**Two-pole moulded case circuit breaker, 100 A, with a see-through front**

**Who needs it and why**
- Panel builders and maintenance electricians who protect two-pole 400 V feeders inside enclosures.
- Before touching a cable, the electrician wants to see from the front that both poles are open.

**Volume**
- 100,000 a year.

**Electrical targets**
- 100 A continuous, 400 V, 50 Hz. Breaks 3 kA.
- Holds 105 A and trips at 130 A. Trips without delay at a current between 800 and 1,200 A.
- The tripping current must not drift with cabinet temperature.
- Open contacts at least 10 mm apart.
- At most 20 W lost at 100 A.

**Use**
- Up is ON and down is OFF. The handle shows a trip and resets it.
- Contacts snap open and shut however slowly the handle is moved.
- It trips even if the handle is held at ON, and both poles open together.
- At most 60 N on the handle, reset included.
- The trip can be tested by hand from the front.
- 5,000 operations in its life.
- Arc gas must not blow toward the operator.

**Fits into**
- Flat panel, upright, supply at the top. Two M5 screws on the vertical centre line, 133 mm apart, driven from the front.
- Stranded copper cable, 16 to 35 mm², without lugs. Terminals can be retightened from the front with the breaker in place.
- No earth connection.

**Size and mass**
- At most 170 mm high, 75 mm wide and 100 mm deep, with the handle at its highest point.
- At most 1.1 kg.

The designer's answer:

**What the brief comes down to**

The width is the hard limit: two 100 A poles and a snap mechanism in 75 mm. The loads are small but must be repeatable. A trip has to release strong springs with the few newtons that a magnet gives at 130 A.

**1. The mechanism stands over one pole**

The poles lie 31 mm apart in a 67 mm case. The mechanism's steel frame is 26.1 mm wide. The trip units fill most of each pole's width, so a bay of its own between the poles would make the case about 67 + 26 = 93 mm wide. So it stands over the first pole, and an insulating crossbar carries its motion through a notch in the middle wall to the second. The price is a crossbar driven at one end only.

**2. A sprung toggle moves the contacts**

If the handle drove the contacts directly, a slow hand would draw an arc. Instead, the handle carries the tops of two main springs across the line of a pair of links. The knee then snaps straight or folds by itself. The handle swings 28.5° between ON and OFF.

The upper links hang on a cradle, which a latch holds down. Release the latch and the toggle loses its footing, so the poles open even with the handle held. Pressing the handle past OFF pushes the cradle back under the latch.

- Each main spring pulls an estimated 66 N at ON. It passes the yoke's leg with 10.5 − (6.7 + 3.25) = 0.55 mm to spare, so the yoke's pivot studs end flush with that leg.
- At ON, the latch's lip carries an estimated 32 N at 3.1 mm from its pivot. Its heel stands on the catch at 8.9 mm, which leaves 32 × 3.1 / 8.9 = 11 N there.
- Cradle, yoke, upper links, latch and catch are hardened, because they slide or strike. The lower links only carry push between pins and stay soft.

**3. Contacts with travel in hand**

Each copper arm turns on a pin in a steel carrier. A spring under its tail is compressed 2.3 mm at 14.7 N/mm, which gives 34 N. With levers of 10 and 24 mm the tip gets 34 × 10 / 24 = 14 N, and an estimated 11.5 N after pin play. The crossbar turns 32° and opens the tips by about 17 mm. The tips are silver tin oxide, 2 mm thick.

**4. Oil dashpots time the overload**

A bimetal strip is simpler, but it feels the cabinet's heat as well as the current, and the brief rules that drift out. A five-turn coil around a sealed brass tube draws a steel plunger 10 mm through silicone oil. When the plunger reaches the steel cap, the pull rises and an armature closes. A short circuit closes the armature at once, with the plunger still at rest. One coil therefore does both jobs, and temperature changes the delay but not the spring that sets the current.

Each pole has its own unit, and both armatures push one trip bar. The test button presses the second pole's armature.

**5. Conductors**

- Terminal tongue: 11.4 × 3 = 34 mm², 2.9 A/mm².
- Arm above its spring seat: 7.2 × 4 = 29 mm², 3.5 A/mm².
- Coil wire, 4.5 mm: 16 mm², 6.3 A/mm². It is the most heavily loaded conductor: 0.3 m is 0.33 mΩ, or 3.3 W a pole.

**6. Terminals that do not turn on the strands**

A screw pressing straight on bare strands spreads and cuts them. Here the M6 screw stands on the copper tongue and draws a steel cage up under the cable. The opening is 12 × 11.5 mm.

**7. The arc goes up and away**

A steel runner leads the arc off the fixed tip into seven notched steel plates at 4.4 mm pitch. Fourteen slots in a fibre baffle, 183 mm² in all, pass the gas to open fingers of the cover at the supply end. The notches also leave the raised arms in view from the front.

**8. Case**

The base is BMC, which stands heat near the arc and needs no earthing. The whole cover is clear flame-retardant polycarbonate, so no separate window has to be sealed. A glued laminate sheet covers the live screw heads at the rear.

**Making, at 100,000 a year**

- Base, handle and crossbar: compression moulding, with draft and no undercuts. The crossbar is moulded through its carriers.
- Cover, test button, trip bar: injection moulding. The cover's main walls are 1.8 mm, with 0.6° draft.
- Straps, arms, carriers, frames, yoke, cradle, links, armatures, cages, latch parts, arc plates and runners: stamping, the bent ones in progressive dies. Most of the mechanism uses one 1.2 mm strip.
- Pins, studs, caps, plungers: cold heading. Every pin and stud but the knee pin is riveted on a tail behind a shoulder, so riveting cannot pinch the moving parts.
- Dashpot tubes: cold extrusion and ironing, then centreless grinding.
- Tips: pressed and sintered. Coils, springs and coil sleeves: wound.
- Cheeks, baffles and labels: die-cut. Rear sheet: laser-cut. Cradle sleeves: sawn from tube.

**Bought**

Screws, washers, lock nuts, O-rings, the button's clip, flexible copper for the braids, and silicone oil.

**Assembly**

1. Braze tips and runners to arms and straps, and coils to load straps.
2. Solder the dry tubes into the magnet frames. Fill, cap cold, leak-test and time them, then add sleeves, coils, armatures and terminal cages.
3. Join links, cradle, arms and crossbar. Slide them into the frame, and add yoke, springs, latch, catch and handle. Build it tripped, where the main springs are shortest.
4. Set the trip units beside the mechanism and weld the braids from arms to coils.
5. Slip the other two terminal cages onto the line straps. Screw these straps into the base. Drop in arc chutes and baffles.
6. Lower in the mechanism and trip units, and screw them from the rear. Calibrate by bending the armatures' fingers.
7. Fit the cover with two M3 × 50 screws at 0.25 N·m. Test, then glue on the rear sheet and labels.

**Check against the brief**

| Target | Verdict |
|---|---|
| 170 × 75 × 100 mm | Met: 150 × 67 × 89, with the handle upright in mid-swing |
| 1.1 kg | Met: 0.95 kg |
| Panel screws, 133 mm | Met with socket-head M5 screws: holes at least 5.8 mm, reached from the front |
| Cable 16 to 35 mm², retightened from the front | Met: cage opening 12 × 11.5 mm for a 35 mm² conductor about 8 mm across, open bays |
| Contact gap 10 mm | Met: about 17 mm |
| Open poles seen from the front | To be tested: how clearly the arms show through cover and arc plates |
| Snap action, trips with handle held, both poles together | Met by the layout; timing to be tested |
| Up ON, down OFF, handle shows and resets a trip | Met by the layout: after a trip the handle rests between its two ends |
| No earth connection | Met: the case insulates |
| Test from the front | Met: the button moves the armature to its end stop |
| Gas away from operator | Met by the layout; to be tested with breaking capacity |
| 60 N on the handle | To be tested; estimated 21 N to switch, 44 N to reset |
| 20 W | To be tested; estimated 14 W |
| 105, 130 and 800 to 1,200 A; no drift | Missed by the sums at the upper limits: 136 A and 1,340 A; lower limits and drift to be tested |
| 100 A at 400 V, insulation, 3 kA | To be tested |
| 5,000 operations | To be tested |
| 100,000 a year | Not shown: cycle times and stations to be worked out, above all for filling and timing 200,000 dashpots |

**Weak spots still open**

- Without counting the armature's momentum, the sums put the highest tripping currents at 136 A and 1,340 A, both outside the target. Calibration and a test bay must settle this first. Before release, the 11 N on the catch must come down until both currents fall within their limits. The model doesn't have this change yet: its latch still puts 11 N on the catch.
- The braids bend on about 5 mm, tighter than is usual for such flex. They need a wider loop or finer strands, which the model doesn't have yet, and then a life test.
- The main springs' hooks are highly stressed at the snap. That stress must be worked out for 5,000 operations, and the hooks' bends eased if it is too high.
- The sides of the cover's vents shut off in the mould at only 0.6°, so that tool edge will wear. The cover must get more draft there before the tool is cut.
- The second pole hangs beyond the frame, so the crossbar takes a blow at each opening. Whether its 9.5 mm neck lasts 5,000 of them has to be calculated before release.

design.py (build123d, millimetres) builds the pieces and their assembly, and ends with product, the parts list, where each made piece names the folder of its shop programs. Its other words: bodies: what moves as one, the first standing still; joins: how the copies of a body hold; joints: a tree, each at 0 in the pose drawn; after: joints that move first; stops: copies that meet at the end of a range; loops: pins that close a linkage; followers: pushed along until they touch; springs: their two ends; order: each copy with the way it comes from, and how far; show: about six seconds of the product at work; stands: false if it is held, hung or bolted down; mounted: what a wall, door or bench holds; yearly: how many are made in a year; spec: the ratings, loads, sizes and flows of such a product; turn: leaves its place by turning; tools: tool points with their payload; harnesses: wires and cables with their ends, holds and runs, cut to length; fills: oil, gas, sand, potting or vacuum in a vessel, not drawn. Part 1 of 2:

FILE: design.py
"""Two-pole 100 A moulded case circuit breaker with a clear cover and oil dashpot trips."""
from math import acos, atan2, cos, degrees, radians, sqrt

from build123d import *


# Pieces lie on their backs: x across the poles, y toward the line end, z out from the panel.
# Side outlines and pivots are (y, z), with the breaker ON.

# Case
LENGTH, WIDTH = 150, 67
END, SIDE = LENGTH / 2, WIDTH / 2
POLE = 15.5
POLES = (POLE, -POLE)  # the mechanism stands over the first
DRAFT = 0.6
SEAM, DECK, ROOF, FASCIA = 47, 69.5, 76, 79.5
SEAM_END, SEAM_SIDE = END - 0.5, SIDE - 0.5
WALL = 1.8
FLOOR, PAD, BAY_FLOOR = 7, 10, 4
ROOM_IN, ROOM_OUT, ROOM_END, CROSS_WALL = 1.3, 29.75, 51.5, (39, 40.5)
SEAM_LAP_Y, COIL_WINDOW = (-49, 34), (14, 9)
BAY, BAY_START, BAY_END = 8.6, 60, 73
BAND, RIM, RECESS = 16, 0.5, 1.4
NOTCH_W, NOTCH_D = 12, 2.6
GROOVE = [(2.1, END - 2.6), (5.4, END - 2.6), (4.9, END + 1), (2.8, END + 1)]
POCKET_X, POCKET_Y = (25.2, 31.4), (61.6, 72.8)
POCKET_DEPTH = 30
FIX_Y, FIX_D, FIX_BORE = 66.5, 6, 10.5  # for ISO 7045 M4 or ISO 4762 M5 panel screws
COVER_SCREW_Y = 55.5
COVER_SEAT, NUT_SEAT, FIX_SEAT, COVER_SCREW_L = SEAM + 4.5, 7, SEAM - 7, 50
SHEET_W, SHEET_L, SHEET_T = 62, 117.4, 0.8
LABEL_T, CARD_R = 0.1, 0.5
TRACKING_LABEL, TRACKING_AT = (15, 20), (4, -33.5)
RATING_LABEL, RATING_AT = (14, 8), (POLE, -21)
SEAL_LABEL, SEAL_Y = (21, 30), -43.5
FASCIA_Y, FASCIA_HALF = (-27, 37.5), 11
SLOT_Y, SLOT_HALF = (-9, 23.4), 6
BUTTON_Y, BUTTON_FLOOR, BUTTON_HEAD = -42, 65.5, 73

# Current path
STRAP_T, STRAP_W, TONGUE_W, LAP_W = 3, 16, 11.4, 18.4
STRAP_Z, STRAP_END, STRAP_COLLAR, LAP_Y = 22.5, 73, 1, -59.5
COLLAR_T, COLLAR_L, COLLAR_Y, COLLAR_R, WINDOW = 2, 11, 66.7, (2.5, 1), (12, 14.5)
TERMINAL_SCREW_L = 16
TIP_Y, TIP_L, TIP_T = 36, 8, 2
CONTACT_Z = PAD + STRAP_T + TIP_T
LINE_SCREW, LOAD_SCREW, FRAME_SCREWS = (0, 44.5), (-3.5, -52.5), [(0, -6), (0, 15.5)]
PIPS, PIP_D = [(5, -49), (5, -56)], 2.5
ARM_T, ARM_END, SPRING_Y, SPRING_TOP = 4, -9, 2, 17

# Arc chutes
CHUTE_Y, CHUTE_HALF, FIBRE_T = (30, 50), 9, 1
PLATE_T, PLATES, PLATE_PITCH, PLATE_Z = 1.2, 7, 4.4, 17
TABS_Y, TAB_W = (35, 45), 3.5
RUNNER, VENT = (12, 10, 1.5), (6.4, 2.2)

# Mechanism
T = 1.2  # strip of frame, yoke, links, carriers, latch and catch
CRADLE_T = 1.5
PIN, STOUT_PIN, PLAY, EYE, SLEEVE = 3, 4, 0.1, 3.5, 6.5
HOLE = PIN + PLAY
TAILS, HEAD_OVER, HEAD_T = {PIN: 2.2, STOUT_PIN: 3}, 1.4, 0.8  # every pin but the knee's is riveted on a tail behind a shoulder
FRAME_IN, YOKE_IN, LATCH_IN, CARRIER_IN = 11.85, 10.5, 9.15, 3.55  # half widths inside
FRAME_OUT, CARRIER_OUT = FRAME_IN + T, CARRIER_IN + T
UPPER_X, LOWER_X, SPRING_X = 1.45, 2.75, 6.7
BAR, ARM_PIN, KNEE, LINK_PIN = Vector(-2, 29), Vector(12, 25.5), Vector(10.2, 38.5), Vector(5.8, 62.5)
CRADLE_PIN, STOP_PIN, YOKE_PIN = Vector(19.5, 46.5), Vector(18.6, 54.5), Vector(5, 41)
LATCH_PIN, CATCH_PIN = Vector(-12, 45), Vector(-21, 53.5)
SQUARE, SHOULDER, NECK, JOURNAL, TAPER = 8, 11, 9.5, 6, 5
FLAT_R, LINK_FLAT = 11, (4.5, 45)  # crown of the crossbar's flats; offset and lean of the one that clears the links
CARRIER_Z, CARRIER_PEG, LATCH_PEG, FRAME_COLLAR = 8.8, (3, 0.7), (2.2, 0.7), 1.3
LIP_Y, LIP_Z, LIP_BITE, CATCH_Z, CATCH_EDGE, BITE = -8.9, 50, 0.9, 40, -21.2, 0.6
PEG, PEG_X, PEG_Y = 2.2, 6, -17.4
TRIP_BAR_W, TRIP_BAR_Z, TRIP_GAP = 5.4, 33.3, 0.7
YOKE_R, SKIRT_R, SKIRT_T, KNOB_R, SKIRT_HALF, SKIRT_Y = 30.5, 36, 2, 48, 8, (-24.8, 26.5)
TAB_HALF, TAB_TOP, YOKE_BEND, CROWN, HUB, NOSE_R = 2.9, 39, 1.8, 4.3, 4, 5
RAMP, KICK = 21, 185  # directions from the cradle's ramp and to the links' noses, at the stop pin
ON, OFF = -18, 10.5  # degrees of the handle from upright
TRIPPED, COCKED, UNLATCHED, RELATCHED = -16.5, 4, 16.5, -6.4  # both ends of cradle and latch
OPEN, WIPE, LIFTED = 32, -7.2, 8  # crossbar, arm, catch
LEVEL, PULLED = 4.3, 5  # the armature lands just past level, on the cap's far edge, where the cap's height matters least

# Trip units
POT_Y, POT_D, POT_BORE, POT_Z, POT_FLOOR, POT_COLLAR = -40, 9, 8.3, (10, 55.8), 1, (9.9, 1.2)
BEAD_R = (0.75, 0.5)  # outside and inside
POT_MOUTH = (0.2, 0.6)  # the O-ring's lead-in to ISO 3601-2, wide and deep
CAP_T, CAP_L, CAP_D = 1.5, 4.5, 8.2
O_RING, SEAL_GROOVE, CRIMP_GROOVE = (6.5, 1), (6.7, 1.3, 3.1), (7.5, 1.2, 1.2)  # grooves: root, width, middle under the rim
COIL_SLEEVE = (10.1, 9.1)
PLUNGER_D, PLUNGER_CHAMFER, STROKE = 8.1, 0.5, 10
PLUNGER_SEAT, CAP_SEAT = (3.3, 9.8), (3.3, 1)  # bores for the spring
WIRE, COIL_R, COIL_PITCH, TURNS, LEAD_R = 4.5, 7.5, 4.7, 5, 5
COIL_LEADS, LEAD_FLAT, LEAD_ANGLE = (13, 5.5, 35.5), 6.5, 15
MAGNET_T, MAGNET_IN, ARMATURE_IN = 1.5, 10.75, 9.1  # strip and inside half widths of magnet frames and armatures
ARMATURE_PIN, ARMATURE_Z = Vector(-28.2, 63.5), POT_Z[1] + CAP_T + 0.2
TAIL_X, FINGER_X, TAIL_Y, CHEEK_Y = (-8, -4.5), (-2.5, 0.5), -26.6, -34
RETURN_X, RETURN_Y, RETURN_Z, RETURN_HOLE = -11, CHEEK_Y - 2.4, 38, 1.6

SHELF_Z = STRAP_Z - MAGNET_T
TERMINALS = [(x, j * COLLAR_Y) for j in (1, -1) for x in POLES]
TROUGH = COLLAR_R[0] - sqrt(COLLAR_R[0] ** 2 - (COLLAR_R[0] - (WINDOW[0] - TONGUE_W) / 2) ** 2)  # left when shut on the tongue's edges
COLLAR_TRAVEL = WINDOW[1] - STRAP_T - TROUGH
PLUNGER_Z, CAP_Z, COIL_SLEEVE_Z = POT_Z[0] + POT_FLOOR, POT_Z[1] - CAP_L, STRAP_Z + POT_COLLAR[1]
PLUNGER_L = CAP_Z - STROKE - PLUNGER_Z
BUTTON_TRAVEL = 1.8
BUTTON_FOOT = ARMATURE_Z + MAGNET_T + BUTTON_TRAVEL - 0.1
PULL_IN = Pos(0, ARMATURE_PIN.X, ARMATURE_PIN.Y) * Rot(LEVEL, 0, 0) * Pos(0, -ARMATURE_PIN.X, -ARMATURE_PIN.Y)
WASHER_T, LONG_SCREW, SHORT_SCREW = 0.5, 8, 6
LINE_SEATS = [(x, LINE_SCREW[1], PAD + STRAP_T - SHORT_SCREW) for x in POLES]
LOAD_SEATS = [(x + LOAD_SCREW[0], LOAD_SCREW[1], SHELF_Z - 2) for x in POLES]
FRAME_SEATS = [(POLE, y, FLOOR - 1.7) for _, y in FRAME_SCREWS]
SCREW_SEATS = LINE_SEATS + LOAD_SEATS + FRAME_SEATS
BOTH = (1, -1)
CORNERS = [(i, j) for i in BOTH for j in BOTH]
HOOK_D, HOOK_HOLES = 2.5, [(i * SPRING_X, j * 2.2) for i, j in CORNERS]
CUT = Mode.SUBTRACT
UP = (Align.CENTER, Align.CENTER, Align.MIN)


def turned(point, angle, about=(0, 0)):
    return (Vector(point) - about).rotate(Axis.Z, angle) + about


def on_ramp(out, up):
    """A point beside the cradle's ramp, from where this meets the stop pin after a trip."""
    return turned(STOP_PIN, -TRIPPED, CRADLE_PIN) + turned((out - STOUT_PIN / 2, up), RAMP)


NOSE = STOP_PIN + turned((STOUT_PIN / 2 + NOSE_R, 0), KICK)
RESET_AT_OFF = on_ramp(PIN / 2, 12.7)
RESET_PIN = turned(RESET_AT_OFF - YOKE_PIN, -OFF)  # in the upright yoke


def outline(*rounds):
    """The face inside a line drawn anticlockwise round (centre, radius) circles; a negative radius is a hollow."""
    rounds = [(Vector(centre), r) for centre, r in rounds]
    runs = []
    for (a, ra), (b, rb) in zip(rounds, rounds[1:] + rounds[:1]):
        out = turned((b - a).normalized(), -degrees(acos((ra - rb) / (b - a).length)))
        runs.append((a + out * ra, b + out * rb))
    with BuildSketch(mode=Mode.PRIVATE) as face:
        with BuildLine():
            for (start, end), (onward, _) in zip(runs, runs[1:] + runs[:1]):
                Line(start, end)
                if (onward - end).length > 1e-4:
                    TangentArc(end, onward, tangent=end - start)
        make_face()
    return face.sketch


def across(face, half, x=0, mode=Mode.ADD):
    """Extrudes a side outline to both sides of x."""
    extrude(Plane.YZ.offset(x) * face, half, both=True, mode=mode)


def disc(centre, d):
    return Pos(Vector(centre)) * Face(Wire.make_circle(d / 2))


def oblong(xs, ys):
    return Pos(sum(xs) / 2, sum(ys) / 2) * Face.make_rect(abs(xs[1] - xs[0]), abs(ys[1] - ys[0]))


def pierce(*centres, d=HOLE):
    for centre in centres:
        across(disc(centre, d), SIDE, mode=CUT)


def pin_holes(*centres, d=PIN):
    """A shouldered pin passes the first leg, and its tail is riveted in the second."""
    pierce(*centres, d=TAILS[d] + PLAY)
    for centre in centres:
        across(disc(centre, d + PLAY), SIDE, -SIDE, CUT)


def upright(face, start, end, mode=Mode.ADD, draft=0):
    """Extrudes a plan outline from one height to another, narrowing by the draft."""
    way = (0, 0, end - start)
    prism = Solid.extrude((Pos(0, 0, start) * face).face(), way)
    if draft:
        prism = prism.draft(prism.faces().sort_by(Axis.Z)[1:-1], Plane((0, 0, start), z_dir=way), draft)
    add(prism, mode=mode)


def drafted(face, start, end, mode=Mode.ADD):
    upright(face, start, end, mode, DRAFT)


def about(middle, half):
    return middle - half, middle + half


def times(sign, pair):
    return sign * pair[0], sign * pair[1]


def folded(points, t, r):
    """The section of a strip along a middle line, with inner bend radius r."""
    with BuildSketch(mode=Mode.PRIVATE) as section:
        with BuildLine():
            FilletPolyline(*points, radius=r + t / 2)
        trace(line_width=t)
    return section.sketch


def channel(side, half, web, reach, t=T, r=T):
    """A U of strip, 2 x half wide inside, with its web's inner face at z = web and its legs cut to a side outline."""
    x, z = half + t / 2, web - t / 2 * (1 if reach > web else -1)
    extrude(Plane.XZ * folded([(-x, reach), (-x, z), (x, z), (x, reach)], t, r), END, both=True)
    across(side, SIDE, mode=Mode.INTERSECT)


def half_shear(y, size, z, sign=1):
    """A spring's peg, pushed out of the strip's face at z."""
    for start, mode in ((z, Mode.ADD), (z - sign * T, CUT)):
        upright(disc((0, y), size[0]), start, start + sign * size[1], mode)


def tap(centre, t, z, high):
    """An M4 thread, lengthened by a collar drawn out of the strip's face at z."""
    upright(disc(centre, 4 + t), z, z + high)
    upright(disc(centre, 4), 0, SEAM, CUT)


def cut_ends():
    """Cable notches, and the dovetail grooves for a phase barrier, run through base and cover."""
    for turn in (0, 180):
        for i in BOTH:
            notch = oblong(about(i * POLE, NOTCH_W / 2), (END - NOTCH_D, END + 1))
            groove = Face(Wire.make_polygon([(i * x, y) for x, y in GROOVE]))
            for face in (notch, groove):
                upright(Rot(0, 0, turn) * face, 0, ROOF, CUT, -DRAFT)


CROSSBAR_NOTCH, TRIP_NOTCH = about(BAR.X, NECK / 2 + 0.45), (-21.2, -11)


def fingers(sign):  # vents
    """The hollows of the cover's outer fingers; those at the line end are open, and vent the arc chutes past the terminals."""
    xs, ys = (POLE + BAY - 0.2 + WALL, SEAM_SIDE - WALL), (ROOM_END, END if sign > 0 else SEAM_END - WALL)
    with BuildPart(mode=Mode.PRIVATE) as hollows:
        for i in BOTH:
            drafted(oblong(times(i, xs), times(sign, ys)), SEAM, DECK - WALL)
    return hollows.part


def make_base():
    with BuildPart() as base:
        drafted(oblong(about(0, SIDE), about(0, END)), 0, SEAM)
        for x in POLES:  # rooms
            i, bay = x / POLE, about(x, BAY)
            room = times(i, (ROOM_IN, ROOM_OUT))
            drafted(oblong(times(i, (ROOM_OUT, ROOM_OUT + 1.3)), SEAM_LAP_Y), SEAM, SEAM + 2)
            drafted(oblong(room, (POT_Y - 6.7, CHUTE_Y[0] - 2.5)), SEAM, FLOOR, CUT)
            drafted(oblong(room, (-ROOM_END, POT_Y)), SEAM, STRAP_Z + 2, CUT)
            drafted(oblong(about(x, 11.3), (CHUTE_Y[0] - 0.5, ROOM_END + 0.2)), SEAM, PAD, CUT)
            drafted(oblong(bay, (20, BAY_END)), SEAM, PAD, CUT)
            drafted(oblong(about(x, LAP_W / 2 + 0.5), (-BAY_START - 0.8, POT_Y)), SEAM, SHELF_Z, CUT)
            for j in BOTH:
                drafted(oblong(bay, times(j, (BAY_START, BAY_END))), SEAM, BAY_FLOOR, CUT)
            for pip in PIPS:  # they locate the trip unit
                drafted(Pos(x, 0) * disc(pip, PIP_D), SHELF_Z, STRAP_Z - 0.2)
            upright(Pos(x, 0) * disc(LINE_SCREW, 4.3 + STRAP_T), PAD, PAD - STRAP_COLLAR - 0.3, CUT)
        for x, y, z in FRAME_SEATS:  # the frame's collars are its pilots
            upright(disc((x, y), 4.2 + T), z, FLOOR, CUT)
        drafted(oblong(about(0, 3), CROSSBAR_NOTCH), SEAM, BAR.Y - NECK / 2 - 0.3, CUT)
        drafted(oblong(about(0, 3), TRIP_NOTCH), SEAM, TRIP_BAR_Z - 1, CUT)
        cut_ends()
        # Rear: end bands, recess for the sheet, pockets and wells
        upright(oblong(about(0, WIDTH), about(0, END - BAND)), 0, RIM, CUT)
        upright(oblong(about(0, SHEET_W / 2 + 0.4), about(0, END - BAND)), 0, RECESS, CUT)
        for i, j in CORNERS:
            drafted(oblong(times(i, POCKET_X), times(j, POCKET_Y)), 0, POCKET_DEPTH, CUT)
        with BuildSketch():
            with Locations((27.5, 5.5), (3, 5.5), (-27.5, 5.5)):
                SlotOverall(15, 7, rotation=90)
        extrude(amount=RECESS + 2.5, mode=CUT)
        for x, y, z in SCREW_SEATS:
            drafted(disc((x, y), 9.8), 0, z, CUT)
            upright(disc((x, y), 4.5), z, z + 3, CUT)
        for j in BOTH:
            drafted(disc((0, j * FIX_Y), FIX_BORE), 0, POCKET_DEPTH, CUT)
            drafted(disc((0, j * FIX_Y), FIX_D), POCKET_DEPTH, SEAM, CUT)
            drafted(disc((0, j * FIX_Y), 8.9), SEAM, FIX_SEAT, CUT)  # sinks the earthed head away from the terminals
            with BuildSketch():
                with Locations((0, j * COVER_SCREW_Y)):
                    RegularPolygon(2.9, 6, major_radius=False)  # ISO 10511 M3 nut, shut in by the rear sheet
            extrude(amount=NUT_SEAT, taper=DRAFT, mode=CUT)
            drafted(disc((0, j * COVER_SCREW_Y), 4.8), SEAM, NUT_SEAT + 3, CUT)
            upright(disc((0, j * COVER_SCREW_Y), 3.4), 0, SEAM, CUT)
    return base.part


def make_cover():
    inner, step, wall_y = SEAM_SIDE - WALL, ROOM_END - WALL, BAY_START - 2
    with BuildPart() as cover:
        drafted(oblong(about(0, SEAM_SIDE), about(0, SEAM_END)), SEAM, ROOF)
        for j in BOTH:
            drafted(oblong(about(0, WIDTH), times(j, (ROOM_END - 0.3, LENGTH))), ROOF, DECK, CUT)
        fillet(cover.edges().group_by(Axis.Z)[-1], 1)
        drafted(oblong(about(POLE, FASCIA_HALF), FASCIA_Y), ROOF, FASCIA)
        fillet(cover.edges().group_by(Axis.Z)[-1], 1)
        # Rooms on each side of the middle wall; a cross wall holds the arc chutes down
        for i in BOTH:
            for ys in ((-step, CROSS_WALL[0]), (CROSS_WALL[1], step)):
                drafted(oblong(times(i, (WALL / 2, inner)), ys), SEAM, ROOF - WALL, CUT)
        drafted(oblong(about(POLE, FASCIA_HALF - WALL), (FASCIA_Y[0] + WALL, FASCIA_Y[1] - WALL - 0.5)), ROOF - WALL, FASCIA - WALL, CUT)
        for x in POLES:  # windows keep the inner end wall off the hot coils
            drafted(oblong(about(x, COIL_WINDOW[0] / 2), (-ROOM_END - 1, POT_Y)), SEAM, SEAM + COIL_WINDOW[1], CUT)
        # Terminal bays between hollow fingers
        for i, j in CORNERS:
            drafted(oblong(about(i * POLE, BAY - 0.2), times(j, (wall_y, BAY_END))), DECK, SEAM, CUT)
            drafted(oblong(times(i, (5.4, inner)), times(j, (ROOM_END, wall_y - WALL))), SEAM, DECK - WALL, CUT)
        for j in BOTH:
            add(fingers(j), mode=CUT)
            drafted(oblong(about(0, 5.9), times(j, (BAY_START + 0.6, FIX_Y + 3.5))), SEAM, DECK - WALL, CUT)
            drafted(disc((0, j * FIX_Y), 9.2), SEAM, DECK, CUT)
            drafted(disc((0, j * COVER_SCREW_Y), 7.8), DECK, COVER_SEAT, CUT)
            upright(disc((0, j * COVER_SCREW_Y), 3.4), SEAM, DECK, CUT)
        cut_ends()
        # Tongues close the base's notches, and part the terminals from the rooms
        for (y0, y1), z in ((CROSSBAR_NOTCH, BAR.Y + NECK / 2 + 0.4), (TRIP_NOTCH, CATCH_Z + 0.6)):
            drafted(oblong(about(0, WALL / 2), (y0 + 0.25, y1 - 0.25)), SEAM, z)
        for x in POLES:
            for j, half in ((1, BAY - 0.3), (-1, LAP_W / 2)):
                drafted(oblong(about(x, half), times(j, (wall_y - WALL, wall_y))), SEAM, STRAP_Z + STRAP_T + 0.4)
        # Handle slot, with a collar that follows the skirt
        drafted(oblong(about(POLE, SLOT_HALF + 1.6), (SLOT_Y[0] - WALL, SLOT_Y[1] + WALL)), FASCIA - WALL, ROOF - WALL)
        across(disc(YOKE_PIN, 2 * SKIRT_R + 0.8) & oblong(about(YOKE_PIN.X, 20), (DECK, FASCIA)), SKIRT_HALF, POLE, CUT)
        drafted(oblong(about(POLE, SLOT_HALF), SLOT_Y), DECK, FASCIA, CUT)
        # Well of the test button
        drafted(disc((-POLE, BUTTON_Y), 10.8), ROOF - WALL, BUTTON_FLOOR - WALL)
        drafted(disc((-POLE, BUTTON_Y), 7.5), ROOF, BUTTON_FLOOR, CUT)
        upright(disc((-POLE, BUTTON_Y), 4.25), SEAM, ROOF, CUT)
    return cover.part


def make_card(width, length, thickness):
    with BuildPart() as card:
        with BuildSketch():
            RectangleRounded(width, length, CARD_R)
        extrude(amount=thickness)
    return card.part


def make_rear_sheet():
    return make_card(SHEET_W, SHEET_L, SHEET_T)


def make_tracking_label():
    return make_card(*TRACKING_LABEL, LABEL_T)


def make_rating_label():
    return make_card(*RATING_LABEL, LABEL_T)


def make_seal_label():
    return make_card(*SEAL_LABEL, LABEL_T)


def make_handle():
    """Upright, about the yoke's pivot."""
    seat = YOKE_R + T
    with BuildPart() as handle:
        with BuildSketch(Plane.YZ):
            Circle(SKIRT_R)
            Circle(SKIRT_R - SKIRT_T, mode=CUT)
            add(oblong(SKIRT_Y, (0, KNOB_R)), mode=Mode.INTERSECT)
        extrude(amount=SKIRT_HALF, both=True)
        drafted(oblong(about(0, SKIRT_HALF), about(0, SKIRT_R)), SKIRT_R / 2, KNOB_R, Mode.INTERSECT)
        upright(oblong(about(0, 5.5), about(0, 4)), SKIRT_R - 1, KNOB_R, draft=2)
        fillet(handle.edges().group_by(Axis.Z)[-1], 1.2)
        drafted(oblong(about(0, 5.4), about(0, 7)), SKIRT_R - 1.5, seat)
        drafted(oblong(about(0, TAB_HALF + 0.2), about(0, T / 2 + 0.15)), seat, TAB_TOP + 0.4, CUT)  # takes the yoke's tab
        upright(oblong(about(0, TAB_HALF + 0.3), (0, T + YOKE_BEND)), seat, seat + YOKE_BEND, CUT)
    return handle.part


def make_test_button():
    """Along y."""
    groove, top = BUTTON_FLOOR - WALL, ROOF + 1.5
    with BuildPart() as button:
        with BuildSketch() as half:
            add(oblong((0, 3.5), (BUTTON_HEAD, top)))
            fillet(half.vertices().sort_by_distance((3.5, top))[0], 1)
            add(oblong((0, 2), (BUTTON_FOOT, BUTTON_HEAD)))
            add(oblong((1.6, 2), (groove - 0.65, groove)), mode=CUT)  # groove for DIN 6799 3.2
        revolve(axis=Axis.Y)
    return button.part


def cut_tongue(sign):
    """Narrows a strap's end to pass through its collar."""
    for i in BOTH:
        upright(oblong(times(i, (TONGUE_W / 2, STRAP_W)), times(sign, (COLLAR_Y - COLLAR_L / 2 - 0.1, END))), 0, SEAM, CUT)


def make_line_strap():
    low, high, riser = PAD + STRAP_T / 2, STRAP_Z + STRAP_T / 2, 55.8
    with BuildPart() as strap:
        across(folded([(TIP_Y - 5, low), (riser, low), (riser, high), (STRAP_END, high)], STRAP_T, STRAP_T), STRAP_W / 2)
        cut_tongue(1)
        tap(LINE_SCREW, STRAP_T, PAD, -STRAP_COLLAR)
    return strap.part


def make_load_strap():
    """Its finger is the armature's back stop: the tail would cling to a steel one."""
    clear = COIL_SLEEVE[0] / 2 + 0.35
    with BuildPart() as strap:
        for xs, ys in ((about(0, STRAP_W / 2), (-STRAP_END, LAP_Y)), (about(0, LAP_W / 2), (LAP_Y, POT_Y - clear)), ((-LAP_W / 2, -clear), (LAP_Y, TAIL_Y))):
            upright(oblong(xs, ys), STRAP_Z, STRAP_Z + STRAP_T)
        cut_tongue(-1)
        tap(LOAD_SCREW, STRAP_T, STRAP_Z + STRAP_T, STRAP_COLLAR)
    return strap.part


def make_terminal_collar(tapped=True):
    """A rising cage with a lapped top. Its screw stands on the strap and, at 2.5 N m, draws the floor up under
    a conductor of 16 to 35 mm2 to IEC 60228; the tongue closes the trough, and nothing turns on the strands."""
    t, half, (floor_r, top_r) = COLLAR_T, WINDOW[0] / 2, COLLAR_R
    x, low, top, flap = half + t / 2, -TROUGH - t / 2, WINDOW[1] - TROUGH + t / 2, half - top_r
    with BuildPart() as collar:
        with BuildSketch(Plane.XZ):
            add(folded([(-x, half), (-x, low), (x, low), (x, half)], t, floor_r))
            for i, z in ((-1, top), (1, top + t + 0.05)):
                add(folded([(i * x, half), (i * x, z), (-i * flap, z)], t, top_r))
        extrude(amount=COLLAR_L / 2, both=True)
        if tapped:
            upright(disc((0, 0), 6), half, SEAM, CUT)  # M6
    return collar.part


def make_fixed_tip():
    return make_card(TIP_L, TIP_L, TIP_T)


def make_moving_tip():
    return make_card(ARM_T, TIP_L, TIP_T)


def make_arc_runner():
    """It leads the arc from the fixed tip into the chute, and covers the strap's screw."""
    return make_card(*RUNNER)


def make_contact_arm():
    sole, nose = CONTACT_Z + TIP_T, TIP_Y + TIP_L / 2
    back = turned(BAR, -WIPE, ARM_PIN).Y - JOURNAL / 2  # rests under the crossbar when open
    with BuildPart() as arm:
        across(outline(((nose, sole + 1), 1), ((nose - 1, sole + 5.5), 2), ((23, 24.8), 4), (ARM_PIN, 5), ((3, back + 3), -3),
                       ((ARM_END + 1, back - 1), 1), ((ARM_END + 1, 17), 1), ((SPRING_Y - 4.1, 16.7), 0.7), ((SPRING_Y - 3.3, SPRING_TOP), 0),
                       ((SPRING_Y + 3.3, SPRING_TOP), 0), ((SPRING_Y + 4.1, 16.7), 0.7), ((21.5, 12.5), -8), ((TIP_Y - 5, sole + 4), 4)), ARM_T / 2)
        pierce(ARM_PIN, d=3.2)
    return arm.part


def square(centre):
    return outline(*[(Vector(centre) + turned((SQUARE / 2 - 1, SQUARE / 2 - 1), angle), 1) for angle in range(0, 360, 90)])


def make_carrier():
    """The crossbar is moulded through its square eyes. Its noses stop the opening on the cradle's sleeves."""
    web, (rear, front) = CARRIER_Z + T, about(SPRING_Y, 4)
    nose = turned(CRADLE_PIN - (0, SLEEVE / 2 + 3), -OPEN, BAR)
    with BuildPart() as carrier:
        channel(outline(((rear, 0), 0), ((front, 0), 0), ((front + 2, 13), -2), (nose, 3), ((13, 35), -5), (BAR, 6.5), ((rear - 2, 13), -2)),
                CARRIER_IN, web, SEAM, r=0.8)
        across(square(BAR), SIDE, mode=CUT)
        pin_holes(ARM_PIN)
        half_shear(SPRING_Y, CARRIER_PEG, web)
    return carrier.part


def make_crossbar():
    """Along x; each carrier is moulded in between two shoulders. Between its legs the bar has flats for the arm's tail and the links."""
    tail, links = ((FLAT_R - JOURNAL / 2) / cos(radians(WIPE)), 0), turned((0, FLAT_R - LINK_FLAT[0]), LINK_FLAT[1])
    waist = disc((0, 0), SHOULDER) & disc(tail, 2 * FLAT_R) & disc(links, 2 * FLAT_R)
    with BuildPart() as bar:
        across(disc((0, 0), SHOULDER), POLE - CARRIER_OUT)
        across(disc((0, 0), SHOULDER) - disc((0, 0), NECK), ROOM_IN + 0.5, mode=CUT)
        across(disc((0, 0), JOURNAL), POLE + FRAME_OUT + 0.4)
        chamfer([bar.edges().sort_by(Axis.X)[k] for k in (0, -1)], 0.4)
        for i, j in CORNERS:
            across(square((0, 0)), T / 2, i * POLE + j * (CARRIER_IN + T / 2))
        for i in BOTH:
            across(waist, CARRIER_IN, i * POLE)
            with Locations(Plane((i * (POLE + CARRIER_OUT), 0, 0), z_dir=(i, 0, 0))):
                Cone(SHOULDER / 2, JOURNAL / 2, TAPER, align=UP)
    return bar.part


def make_frame():
    """The crossbar slides in along a slot of the inner cheek, which the notch in the base's middle wall then closes."""
    rear, front, web = -11.2, CRADLE_PIN.X + HUB, FLOOR + T
    with BuildPart() as frame:
        channel(outline(((rear, 0), 0), ((front, 0), 0), (CRADLE_PIN, HUB), (STOP_PIN, 3.7), ((1, 56), -6), (CATCH_PIN, EYE),
                        (LATCH_PIN, EYE), ((rear - 1.5, 39.9), -1.5)), FRAME_IN, web, ROOF)
        pin_holes(CATCH_PIN, LATCH_PIN)
        pin_holes(CRADLE_PIN, STOP_PIN, d=STOUT_PIN)
        pierce(YOKE_PIN)
        across(disc(BAR, JOURNAL + 0.2), 2 * T, FRAME_IN, CUT)
        across(outline((BAR, SHOULDER / 2 + 0.1), ((rear - 1, BAR.Y), SHOULDER / 2 + 0.1)), 2 * T, -FRAME_IN, CUT)
        for centre in FRAME_SCREWS:
            tap(centre, T, FLOOR, -FRAME_COLLAR)
    return frame.part


def make_yoke(drilled=True):
    """Upright, about its pivot. The throat of each leg meets the stop pin at ON."""
    rear, front, notch, top = -5, 9, STOUT_PIN / 2 + 0.05, YOKE_R + T / 2
    throat = turned(STOP_PIN - YOKE_PIN, -ON) + turned((0.5, 0), -25)
    with BuildPart() as yoke:
        channel(outline(((rear + 1.2, -3), 1.2), ((0, -0.05), -notch), ((-rear - 1.2, -3), 1.2),
                        (throat, -STOUT_PIN / 2 - 0.5), (RESET_PIN, EYE), ((front + 1, 27.6), -1),
                        ((front, SKIRT_R), 0), ((rear, SKIRT_R), 0)), YOKE_IN, YOKE_R, -10, r=YOKE_BEND)
        pin_holes(RESET_PIN)
        upright(oblong(about(0, TAB_HALF + 1.5), (rear, 3)), YOKE_R - 1, SKIRT_R, CUT)
        across(folded([(4, top), (0, top), (0, TAB_TOP)], T, YOKE_BEND), TAB_HALF)
        for centre in HOOK_HOLES if drilled else ():  # each spring hooks over the bridge between two holes
            upright(disc(centre, HOOK_D), 0, SKIRT_R, CUT)
    return yoke.part


def make_cradle():
    """Its step lies under the latch's lip; after a trip the arc below the step holds the latch open. The ramp is greased."""
    step = Vector(LIP_Y - LIP_BITE + 0.3, LIP_Z - 0.3)
    with BuildPart() as cradle:
        across(outline((CRADLE_PIN, HUB), (on_ramp(2.5, -0.3), -2.5), (on_ramp(-1, 14.1), 1), (LINK_PIN, CROWN), ((LIP_Y + 3.1, LIP_Z + 4), 2),
                       ((LIP_Y + 0.6, LIP_Z + 0.3), -0.3), (step, 0.3), (turned(step, 10, CRADLE_PIN) - (0.5, 0), 0.3),
                       (turned(step, 20, CRADLE_PIN) + (1.2, 0), 1.5), ((3.5, 46.5), -5)), CRADLE_T / 2)
        across(disc(CRADLE_PIN, 2 * (step - CRADLE_PIN).length + 0.62), SIDE, mode=Mode.INTERSECT)
        pierce(CRADLE_PIN, LINK_PIN, d=STOUT_PIN + PLAY)
    return cradle.part


def make_latch():
    """A bridge between the frame's cheeks: its front edge holds the cradle, and its heel stands on the catch. Greased."""
    heel, top, r = CATCH_EDGE + BITE - T / 2, LIP_Z + T / 2, 0.8
    rear = heel + 2.5
    with BuildPart() as latch:
        channel(outline(((LIP_Y, ROOF), 0), ((rear, ROOF), 0), ((rear + 1, LIP_Z - 1.5), 1), (LATCH_PIN, LIP_Y - LATCH_PIN.X)), LATCH_IN, LIP_Z, FLOOR, r=r)
        across(folded([(rear + 1, top), (heel, top), (heel, CATCH_Z)], T, r), 3.5)
        pierce(LATCH_PIN)
        half_shear(PEG_Y, LATCH_PEG, LIP_Z, -1)
    return latch.part


def make_catch():
    """A stirrup that hangs under the latch's heel and carries the trip bar. Its windows round the latch's pin are both its stops."""
    front, lifted = PEG_Y + 2.9, turned(LATCH_PIN, -LIFTED, CATCH_PIN)
    window, d = (LATCH_PIN + lifted) / 2, PIN + (LATCH_PIN - lifted).length
    with BuildPart() as catch:
        channel(outline(((CATCH_EDGE, 0), 0), ((front, 0), 0), ((front, CATCH_Z + 0.9), 0), (window, d / 2 + T), (CATCH_PIN, EYE),
                        ((CATCH_EDGE - 2, CATCH_Z + 3), -2)), YOKE_IN, CATCH_Z, ROOF, r=0.8)
        pierce(CATCH_PIN)
        pierce(window, d=d)
        half_shear(PEG_Y, LATCH_PEG, CATCH_Z)
        for i in BOTH:
            upright(disc((i * PEG_X, PEG_Y), PEG), 0, SEAM, CUT)
    return catch.part


def make_trip_bar(staked=True):
    top, far, head, high = CATCH_Z - T, FINGER_X[0] - 4 - 2 * POLE, 3.4, 0.8
    with BuildPart() as bar:
        drafted(oblong((far, PEG_X + 2.5), about(PEG_Y, TRIP_BAR_W / 2)), TRIP_BAR_Z, top)
        for x in POLES:  # a pad for each armature's finger
            drafted(oblong(about(x - POLE + sum(FINGER_X) / 2, 2.5), (TAIL_Y + MAGNET_T + TRIP_GAP, PEG_Y)), TRIP_BAR_Z, TRIP_BAR_Z + 2)
        drafted(oblong((far + 1.6, PEG_X + 1), about(PEG_Y, 1.1)), TRIP_BAR_Z, top - 2, CUT)  # cored out
        for i in BOTH:  # heat-staked pegs
            upright(disc((i * PEG_X, PEG_Y), PEG), top, CATCH_Z + (0 if staked else high * (head / PEG) ** 2))
            if staked:
                upright(disc((i * PEG_X, PEG_Y), head), CATCH_Z, CATCH_Z + high)
    return bar.part


def make_upper_link():
    """Its nose rests on the stop pin at ON; in a trip that pin levers the knee back until the contacts are wide open."""
    with BuildPart() as link:
        across(outline((KNEE, EYE), (NOSE, NOSE_R), (LINK_PIN, EYE)), T / 2)
        pierce(KNEE, LINK_PIN)
    return link.part


def make_lower_link():
    with BuildPart() as link:
        across(outline((ARM_PIN, EYE), (KNEE, EYE)), T / 2)
        pierce(KNEE, ARM_PIN)
    return link.part


def make_ring(outside, inside, length):
    with BuildPart() as ring:
        Cylinder(outside / 2, length, align=UP)
        Cylinder(inside / 2, length, align=UP, mode=CUT)
    return ring.part


def make_arm_spacer():
    return make_ring(2 * EYE, HOLE, T)


SLEEVE_L = FRAME_IN - CRADLE_T / 2 - 0.15


def make_cradle_sleeve():
    return make_ring(SLEEVE, STOUT_PIN + PLAY, SLEEVE_L)


def make_coil_sleeve():
    return make_ring(*COIL_SLEEVE, POT_Z[1] - COIL_SLEEVE_Z)


def make_stepped(steps, bore=None):
    """A round piece of (diameter, length) steps along z, with a (diameter, depth) bore in the last."""
    z = 0
    with BuildPart() as piece:
        for d, length in steps:
            upright(disc((0, 0), d), z, z + length)
            z += length
        if bore:
            upright(disc((0, 0), bore[0]), z, z - bore[1], CUT)
    return piece.part


def tail_steps(d, t=T):
    return [(TAILS[d], t), (TAILS[d] + HEAD_OVER, HEAD_T)]


# Headed pieces as (diameter, length) steps
PINS = {"frame": (PIN, FRAME_IN, T), "cradle": (STOUT_PIN, FRAME_IN, T), "reset": (PIN, YOKE_IN, T),
        "arm": (PIN, CARRIER_IN, T), "armature": (PIN, MAGNET_IN, MAGNET_T)}  # diameter, and half width and strip of the U it spans
PIN_STEPS = {name: [(d + HEAD_OVER, HEAD_T), (d, 2 * half + t), *tail_steps(d, t)] for name, (d, half, t) in PINS.items()}
LINK_STEPS = [*tail_steps(STOUT_PIN)[::-1], (STOUT_PIN, 2 * UPPER_X - T), *tail_steps(STOUT_PIN)]  # its collar keeps the links off the cradle
STUD_STEPS = [(STOUT_PIN, FRAME_IN - YOKE_IN), *tail_steps(STOUT_PIN)]  # flush with the yoke's leg, so that the main springs pass
CAP_STEPS = [(POT_D, CAP_T), (CAP_D, CAP_L)]
PLUNGER_STEPS = [(PLUNGER_D, PLUNGER_L)]
KNEE_COLLAR, KNEE_HALF, KNEE_GROOVE = (5, 1.6), 8.6, (2.4, 1.4)


def make_frame_pin():
    return make_stepped(PIN_STEPS["frame"])


def make_cradle_pin():
    return make_stepped(PIN_STEPS["cradle"])


def make_reset_pin():
    return make_stepped(PIN_STEPS["reset"])


def make_arm_pin():
    return make_stepped(PIN_STEPS["arm"])


def make_armature_pin():
    return make_stepped(PIN_STEPS["armature"])


def make_link_pin():
    return make_stepped(LINK_STEPS)


def make_yoke_stud():
    return make_stepped(STUD_STEPS)


def make_pole_cap():
    """Its flange sits on the tube's rim."""
    with BuildPart() as cap:
        add(make_stepped(CAP_STEPS, CAP_SEAT))
        for root, width, z in (SEAL_GROOVE, CRIMP_GROOVE):
            upright(disc((0, 0), POT_D) - disc((0, 0), root), *about(CAP_T + z, width / 2), CUT)
    return cap.part


def make_plunger():
    with BuildPart() as plunger:
        add(make_stepped(PLUNGER_STEPS, PLUNGER_SEAT))
        chamfer(plunger.edges().sort_by(Axis.Z)[0], PLUNGER_CHAMFER)
    return plunger.part


def make_knee_pin():
    """Its collar lies between the upper links; the main springs hook in its grooves."""
    with BuildPart() as pin:
        Cylinder(PIN / 2, 2 * KNEE_HALF)
        Cylinder(KNEE_COLLAR[0] / 2, KNEE_COLLAR[1])
        for i in BOTH:
            upright(disc((0, 0), 2 * PIN) - disc((0, 0), KNEE_GROOVE[0]), *about(i * SPRING_X, KNEE_GROOVE[1] / 2), CUT)
    return pin.part


def make_dashpot_tube(crimped=True):  # extruded and ground, as it is too deep for the drawing press
    """A cup whose collar stands on the magnet frame. A bead is rolled into the cap's groove, cold."""
    r, bore, rim = POT_D / 2, POT_BORE / 2, POT_Z[1]
    bead = (r, rim - CRIMP_GROOVE[2])
    with BuildPart() as tube:
        with BuildSketch(Plane.XZ):
            add(oblong((0, r), POT_Z))
            add(oblong((0, POT_COLLAR[0] / 2), (STRAP_Z, COIL_SLEEVE_Z)))
            add(oblong((0, bore), (PLUNGER_Z, rim)), mode=CUT)
            Polygon((bore, rim - POT_MOUTH[1]), (bore + POT_MOUTH[0], rim), (bore, rim), align=None, mode=CUT)
            if crimped:
                add(disc(bead, 2 * BEAD_R[0]) & oblong((0, r), POT_Z))
                add(disc(bead, 2 * BEAD_R[1]), mode=CUT)
        revolve(axis=Axis.Z)
    return tube.part


def make_dashpot_seal():
    with BuildPart() as seal:
        Torus(sum(O_RING) / 2, O_RING[1] / 2)
    return seal.part


def make_coil():
    """About the dashpot's axis, with its first lead's middle on z = 0. That lead is pressed flat to lap the load strap."""
    first, out, down = COIL_LEADS
    top, y = (TURNS + LEAD_ANGLE / 360) * COIL_PITCH, out + LEAD_R
    start, section = Rot(0, 0, -LEAD_ANGLE), Plane.XZ * disc((COIL_R, 0), WIRE)
    flat = start * (Plane.XZ.offset(first - LEAD_FLAT) * oblong(about(COIL_R, 0.98 * WIRE), (-WIRE / 2, -0.1 * WIRE)))
    with BuildPart() as coil:
        extrude(flat, LEAD_FLAT)
        loft([start * section, start * Pos(0, -1) * section, flat], ruled=True)
        with BuildLine() as turns:
            Helix(COIL_PITCH, top, COIL_R)
        sweep(start * section, start * turns.wire(), is_frenet=True)
        with BuildLine() as lead:
            FilletPolyline((COIL_R, 0, top), (COIL_R, y, top), (COIL_R, y, top - LEAD_R - down), radius=LEAD_R)
        sweep(Pos(0, 0, top) * section, lead.wire())
    return coil.part


def make_magnet_frame():
    rear = POT_Y - 6
    with BuildPart() as frame:
        channel(outline(((rear, 0), 0), ((CHEEK_Y, 0), 0), ((CHEEK_Y + 4, 51), -4), (ARMATURE_PIN, EYE), ((rear + 2, ARMATURE_PIN.Y + 1.5), 2)),
                MAGNET_IN, STRAP_Z, ROOF, MAGNET_T)
        upright(oblong(about(0, LAP_W / 2), (LAP_Y, CHEEK_Y + 1)), SHELF_Z, STRAP_Z)
        for centre, d in (((0, POT_Y), POT_D + PLAY), (LOAD_SCREW, 4.3), *[(pip, PIP_D + 0.2) for pip in PIPS]):
            upright(disc(centre, d), 0, SEAM, CUT)
        pin_holes(ARMATURE_PIN)
        across(disc((RETURN_Y, RETURN_Z), RETURN_HOLE), 2, RETURN_X, CUT)
    return frame.part


def make_armature():
    """Level over the dashpot. Its tail rests on the back stop and sets the magnet's gap; its finger drives the trip bar,
    and at calibration is bent, above the base's rim, until it frees the latch 1 mm before the armature lands."""
    t, r = MAGNET_T, 0.8
    rear, front, z = POT_Y - 5.5, ARMATURE_PIN.X - 0.5, ARMATURE_Z + t / 2
    with BuildPart() as armature:
        channel(outline(((rear, 0), 0), ((front, 0), 0), ((front + 0.6, ARMATURE_Z + t + 0.6), -0.6), (ARMATURE_PIN, 3.2),
                        ((rear + 2, ARMATURE_PIN.Y + 1.2), 2)), ARMATURE_IN, ARMATURE_Z + t, ROOF, t, r)
        pierce(ARMATURE_PIN)
        for xs, end in ((TAIL_X, STRAP_Z + 0.5), (FINGER_X, TRIP_BAR_Z - 1)):
            knee, tip = (turned((TAIL_Y + t / 2, height), LEVEL, ARMATURE_PIN) for height in (z, end))
            knee += (tip - knee) * ((knee.Y - z) / (knee.Y - tip.Y))
            across(folded([(front - 1, z), knee, tip], t, r), (xs[1] - xs[0]) / 2, sum(xs) / 2)
        with BuildSketch(Plane(PULL_IN * Plane.XZ.offset(-TAIL_Y).location)):  # lug for the return spring
            add(oblong((RETURN_X - 2.4, TAIL_X[1]), about(RETURN_Z, 2.4)))
            add(disc((RETURN_X, RETURN_Z), RETURN_HOLE), mode=CUT)
        extrude(amount=-t)
    return armature.part


def make_arc_plate(staked=True):
    front, back = CHUTE_Y
    out, head, high = CHUTE_HALF + FIBRE_T, TAB_W + 1, 0.6
    with BuildPart() as plate:
        with BuildSketch():
            with Locations((0, (front + back) / 2)):
                RectangleRounded(2 * CHUTE_HALF, back - front, 1)
            add(outline(((5.5, front - 1), 0), ((1.4, 41), 2), ((0, 44.5), 1), ((-1.4, 41), 2), ((-5.5, front - 1), 0)), mode=CUT)
            for y in TABS_Y:  # tabs, staked over the cheeks
                for i in BOTH:
                    add(oblong(times(i, (CHUTE_HALF, out + (0 if staked else high * head / TAB_W))), about(y, TAB_W / 2)))
                    if staked:
                        add(oblong(times(i, (out, out + high)), about(y, head / 2)))
        extrude(amount=PLATE_T)
    return plate.part


def make_chute_cheek():
    with BuildPart() as cheek:
        with BuildSketch():
            add(oblong(CHUTE_Y, (PAD, SEAM - 0.1)))
            with Locations([(y, PLATE_Z + PLATE_T / 2 + k * PLATE_PITCH) for y in TABS_Y for k in range(PLATES)]):
                Rectangle(TAB_W + 0.1, PLATE_T, mode=CUT)
        extrude(amount=FIBRE_T)
    return cheek.part


def make_vent_baffle():
    with BuildPart() as baffle:
        with BuildSketch():
            add(oblong(about(0, 10.8), (PAD + STRAP_T, SEAM - 0.1)))
            with Locations([(i * 4.2, PLATE_Z - 1.4 + k * PLATE_PITCH) for i in BOTH for k in range(PLATES)]):  # two under each arc plate
                SlotOverall(*VENT, mode=CUT)
        extrude(amount=FIBRE_T)
    return baffle.part


# Coil springs: wire, outside diameter, active coils, free length, ends, and the two seats
HOOK = YOKE_PIN + turned((0, YOKE_R + T), ON)
KNEE_HOOK = KNEE - (HOOK - KNEE).normalized() * KNEE_GROOVE[0] / 2
SPRINGS = {
    "main": (1.3, 6.5, 15.5, 29.2, "hooks", (0, KNEE_HOOK.X, KNEE_HOOK.Y), (0, HOOK.X, HOOK.Y)),
    "contact": (0.9, 6.2, 3, 9.3, "closed", (0, SPRING_Y, CARRIER_Z + T), (0, SPRING_Y, SPRING_TOP)),
    "latch": (0.3, 3.4, 6, 13, "closed", (0, PEG_Y, CATCH_Z), (0, PEG_Y, LIP_Z)),
    "return": (0.25, 3, 7, 6.8, "hooks", (RETURN_X, RETURN_Y + RETURN_HOLE / 2, RETURN_Z), (RETURN_X, TAIL_Y + MAGNET_T, RETURN_Z)),
    "plunger": (0.25, 3, 30, 26.4, "closed", (0, POT_Y, CAP_Z - STROKE - PLUNGER_SEAT[1]), (0, POT_Y, CAP_Z + CAP_SEAT[1])),
    "button": (0.5, 6, 4, 10, "closed", (0, BUTTON_Y, BUTTON_FLOOR), (0, BUTTON_Y, BUTTON_HEAD)),
}


def make_spring(name):
    wire, outside, *_, start, end = SPRINGS[name]
    return make_ring(outside, outside - 2 * wire, (Vector(end) - start).length)


def make_screw(d, length, head, high):
    """ISO 7045 pan head with its cross recess."""
    with BuildPart() as screw:
        Cylinder(head / 2, high, align=UP)
        fillet(screw.edges().sort_by(Axis.Z)[-1], high / 2)
        upright(disc((0, 0), d), -length, 0)
        with BuildSketch(Plane.XY.offset(high)):
            Rectangle(head / 2, d / 5)
            Rectangle(d / 5, head / 2)
        extrude(amount=-high / 2, mode=CUT)
    return screw.part


def make_nut():
    """ISO 10511 M3, with its nylon ring."""
    with BuildPart() as nut:
        with BuildSketch():
            RegularPolygon(2.75, 6, major_radius=False)
            Circle(1.5, mode=CUT)
        extrude(amount=2.4)
        add(make_ring(5.2, 3, 4))
    return nut.part


def make_clip():
    """DIN 6799 3.2."""
    with BuildPart() as clip:
        add(make_ring(7, 3.2, 0.6))
        upright(oblong((0, 4), about(0, 1.35)), 0, 1, CUT)
    return clip.part


STAND = Plane((0, 0, END), x_dir=(-1, 0, 0), z_dir=(0, 1, 0)).location


def at(x=0, y=0, z=0):
    return STAND * Pos(x, y, z)


def along_x(x, centre):
    return at(x, centre.X, centre.Y) * Rot(0, 90, 0)


def pin_at(name, x, centre):
    _, half, t = PINS[name]
    return along_x(x - half - t - HEAD_T, centre)


def spring_at(name, x):
    start, end = SPRINGS[name][-2:]
    return at(x) * Plane(start, z_dir=Vector(end) - start).location

if __name__ == "__main__":
    line_strap, load_strap, collar = make_line_strap(), make_load_strap(), make_terminal_collar()
    fixed_tip, moving_tip, arm, carrier = make_fixed_tip(), make_moving_tip(), make_contact_arm(), make_carrier()
    upper_link, lower_link, spacer = make_upper_link(), make_lower_link(), make_arm_spacer()
    frame_pin, arm_pin, stud = make_frame_pin(), make_arm_pin(), make_yoke_stud()
    cradle_pin, cradle_sleeve, armature_pin = make_cradle_pin(), make_cradle_sleeve(), make_armature_pin()
    magnet_frame, armature, coil, coil_sleeve = make_magnet_frame(), make_armature(), make_coil(), make_coil_sleeve()
    tube, seal, cap, plunger = make_dashpot_tube(), make_dashpot_seal(), make_pole_cap(), make_plunger()
    plate, cheek, baffle, runner = make_arc_plate(), make_chute_cheek(), make_vent_baffle(), make_arc_runner()
    m3, m6, nut = make_screw(3, COVER_SCREW_L, 5.6, 2.4), make_screw(6, TERMINAL_SCREW_L, 12, 4.6), make_nut()
    m4, short_m4 = make_screw(4, LONG_SCREW, 8, 3.1), make_screw(4, SHORT_SCREW, 8, 3.1)
    washer, cover_washer = make_ring(9, 4.3, WASHER_T), make_ring(7, 3.2, WASHER_T)
    spring = {name: make_spring(name) for name in SPRINGS}
    sleeves_x = [POLE + i * (FRAME_IN - SLEEVE_L / 2 - 0.05) - SLEEVE_L / 2 for i in BOTH]
    yoke_place = at(POLE, YOKE_PIN.X, YOKE_PIN.Y) * Rot(ON, 0, 0)
    assembly = Compound(children=[
        at() * make_base(),  # Base-1
        at() * make_cover(),  # Cover-1
        at(z=RECESS - SHEET_T) * make_rear_sheet(),  # Rear sheet-1
        at(*TRACKING_AT, RECESS - SHEET_T - LABEL_T) * make_tracking_label(),  # Tracking label-1
        at(*RATING_AT, FASCIA) * make_rating_label(),  # Rating label-1
        at(-SEAM_SIDE - 0.01, SEAL_Y, SEAM) * Rot(0, DRAFT - 90, 90) * make_seal_label(),  # Seal label-1
        *[at(0, j * COVER_SCREW_Y, COVER_SEAT) * cover_washer for j in BOTH],  # Cover washer
        *[at(0, j * COVER_SCREW_Y, COVER_SEAT + WASHER_T) * m3 for j in BOTH],  # Cover screw
        *[at(0, j * COVER_SCREW_Y, NUT_SEAT) * Rot(180, 0, 0) * nut for j in BOTH],  # Cover nut
        *[at(x, y, z - WASHER_T) * washer for x, y, z in SCREW_SEATS],  # Spring washer
        *[at(x, y, z - WASHER_T) * Rot(180, 0, 0) * m4 for x, y, z in LOAD_SEATS],  # Rear screw
        *[at(x, y, z - WASHER_T) * Rot(180, 0, 0) * short_m4 for x, y, z in LINE_SEATS],  # Line screw
        *[at(x, y, z - WASHER_T) * Rot(180, 0, 0) * short_m4 for x, y, z in FRAME_SEATS],  # Frame screw
        at(-POLE, BUTTON_Y) * Rot(90, 0, 0) * make_test_button(),  # Test button-1
        spring_at("button", -POLE) * spring["button"],  # Button spring-1
        at(-POLE, BUTTON_Y, BUTTON_FLOOR - WALL) * Rot(180, 0, 0) * make_clip(),  # Button clip-1
        *[at(x) * line_strap for x in POLES],  # Line strap
        *[at(x) * load_strap for x in POLES],  # Load strap
        *[at(x, y, STRAP_Z) * collar for x, y in TERMINALS],  # Terminal collar
        *[at(x, y, STRAP_Z + STRAP_T + TERMINAL_SCREW_L) * m6 for x, y in TERMINALS],  # Terminal screw
        *[at(x, TIP_Y, CONTACT_Z - TIP_T) * fixed_tip for x in POLES],  # Fixed tip
        *[at(x, TIP_Y + (TIP_L + RUNNER[1]) / 2, PAD + STRAP_T) * runner for x in POLES],  # Arc runner
        *[at(x, TIP_Y, CONTACT_Z) * moving_tip for x in POLES],  # Moving tip
        *[at(x) * arm for x in POLES],  # Contact arm
        *[spring_at("contact", x) * spring["contact"] for x in POLES],  # Contact spring
        *[at(x) * carrier for x in POLES],  # Carrier
        *[pin_at("arm", x, ARM_PIN) * arm_pin for x in POLES],  # Arm pin
        *[along_x(-POLE + i * LOWER_X - T / 2, ARM_PIN) * spacer for i in BOTH],  # Arm spacer
        at(0, BAR.X, BAR.Y) * Rot(90, 0, 0) * make_crossbar(),  # Crossbar-1
        at(POLE) * make_frame(),  # Frame-1
        *[pin_at("frame", POLE, centre) * cradle_pin for centre in (CRADLE_PIN, STOP_PIN)],  # Cradle pin
        *[along_x(x, CRADLE_PIN) * cradle_sleeve for x in sleeves_x],  # Cradle sleeve
        *[pin_at("frame", POLE, centre) * frame_pin for centre in (LATCH_PIN, CATCH_PIN)],  # Frame pin
        *[at(POLE + i * YOKE_IN, YOKE_PIN.X, YOKE_PIN.Y) * Rot(0, i * 90, 0) * stud for i in BOTH],  # Yoke stud
        yoke_place * make_yoke(),  # Yoke-1
        yoke_place * make_handle(),  # Handle-1
        pin_at("reset", POLE, YOKE_PIN + turned(RESET_PIN, ON)) * make_reset_pin(),  # Reset pin-1
        *[spring_at("main", POLE + i * SPRING_X) * spring["main"] for i in BOTH],  # Main spring
        at(POLE) * make_cradle(),  # Cradle-1
        *[at(POLE + i * UPPER_X) * upper_link for i in BOTH],  # Upper link
        *[at(POLE + i * LOWER_X) * lower_link for i in BOTH],  # Lower link
        along_x(POLE - UPPER_X - T / 2 - HEAD_T, LINK_PIN) * make_link_pin(),  # Link pin-1
        along_x(POLE, KNEE) * make_knee_pin(),  # Knee pin-1
        at(POLE) * make_latch(),  # Latch-1
        at(POLE) * make_catch(),  # Catch-1
        at(POLE) * make_trip_bar(),  # Trip bar-1
        spring_at("latch", POLE) * spring["latch"],  # Latch spring-1
        *[at(x) * magnet_frame for x in POLES],  # Magnet frame
        *[at(x, POT_Y, STRAP_Z + STRAP_T + WIRE / 2) * coil for x in POLES],  # Coil
        *[at(x, POT_Y) * tube for x in POLES],  # Dashpot tube
        *[at(x, POT_Y, POT_Z[1] - SEAL_GROOVE[2]) * seal for x in POLES],  # Dashpot seal
        *[at(x, POT_Y, COIL_SLEEVE_Z) * coil_sleeve for x in POLES],  # Coil sleeve
        *[at(x, POT_Y, PLUNGER_Z) * plunger for x in POLES],  # Plunger
        *[spring_at("plunger", x) * spring["plunger"] for x in POLES],  # Plunger spring
        *[at(x, POT_Y, POT_Z[1] + CAP_T) * Rot(180, 0, 0) * cap for x in POLES],  # Pole cap
        *[at(x) * PULL_IN.inverse() * armature for x in POLES],  # Armature
        *[pin_at("armature", x, ARMATURE_PIN) * armature_pin for x in POLES],  # Armature pin
        *[spring_at("return", x) * spring["return"] for x in POLES],  # Return spring
        *[at(x, 0, PLATE_Z + k * PLATE_PITCH) * plate for x in POLES for k in range(PLATES)],  # Arc plate
        *[at(x + side) * Plane.YZ.location * cheek for x in POLES for side in (CHUTE_HALF, -CHUTE_HALF - FIBRE_T)],  # Chute cheek
        *[at(x, ROOM_END - 0.25) * Plane.XZ.location * baffle for x in POLES],  # Vent baffle
    ])


def point(x, centre):
    return tuple(at(x, *tuple(centre)[:2]).position)


def way(x, y, z):
    return [-x, z, y]


RIGHT, LEFT, FRONT, REAR, LINE, LOAD = way(1, 0, 0), way(-1, 0, 0), way(0, 0, 1), way(0, 0, -1), way(0, 1, 0), way(0, -1, 0)
ALONG_HANDLE = way(0, *tuple(turned((0, 1), ON))[:2])


def copies(name, *numbers):
    return [f"{name}-{n}" for n in numbers]


def put(names, side=None, travel=60):
    return {"put": [names] if isinstance(names, str) else names} | ({"from": side, "travel": travel} if side else {})


def bearing(line):
    return degrees(atan2(line.Y, line.X))


def link_angle(cradle, spot, centre, reach):
    """The upper links' angle on the cradle that puts a spot of theirs at a given reach from a centre."""
    arm, span = spot - LINK_PIN, turned(centre, -cradle, CRADLE_PIN) - LINK_PIN
    return bearing(span) - bearing(arm) - degrees(acos((arm.length ** 2 + span.length ** 2 - reach ** 2) / (2 * arm.length * span.length)))
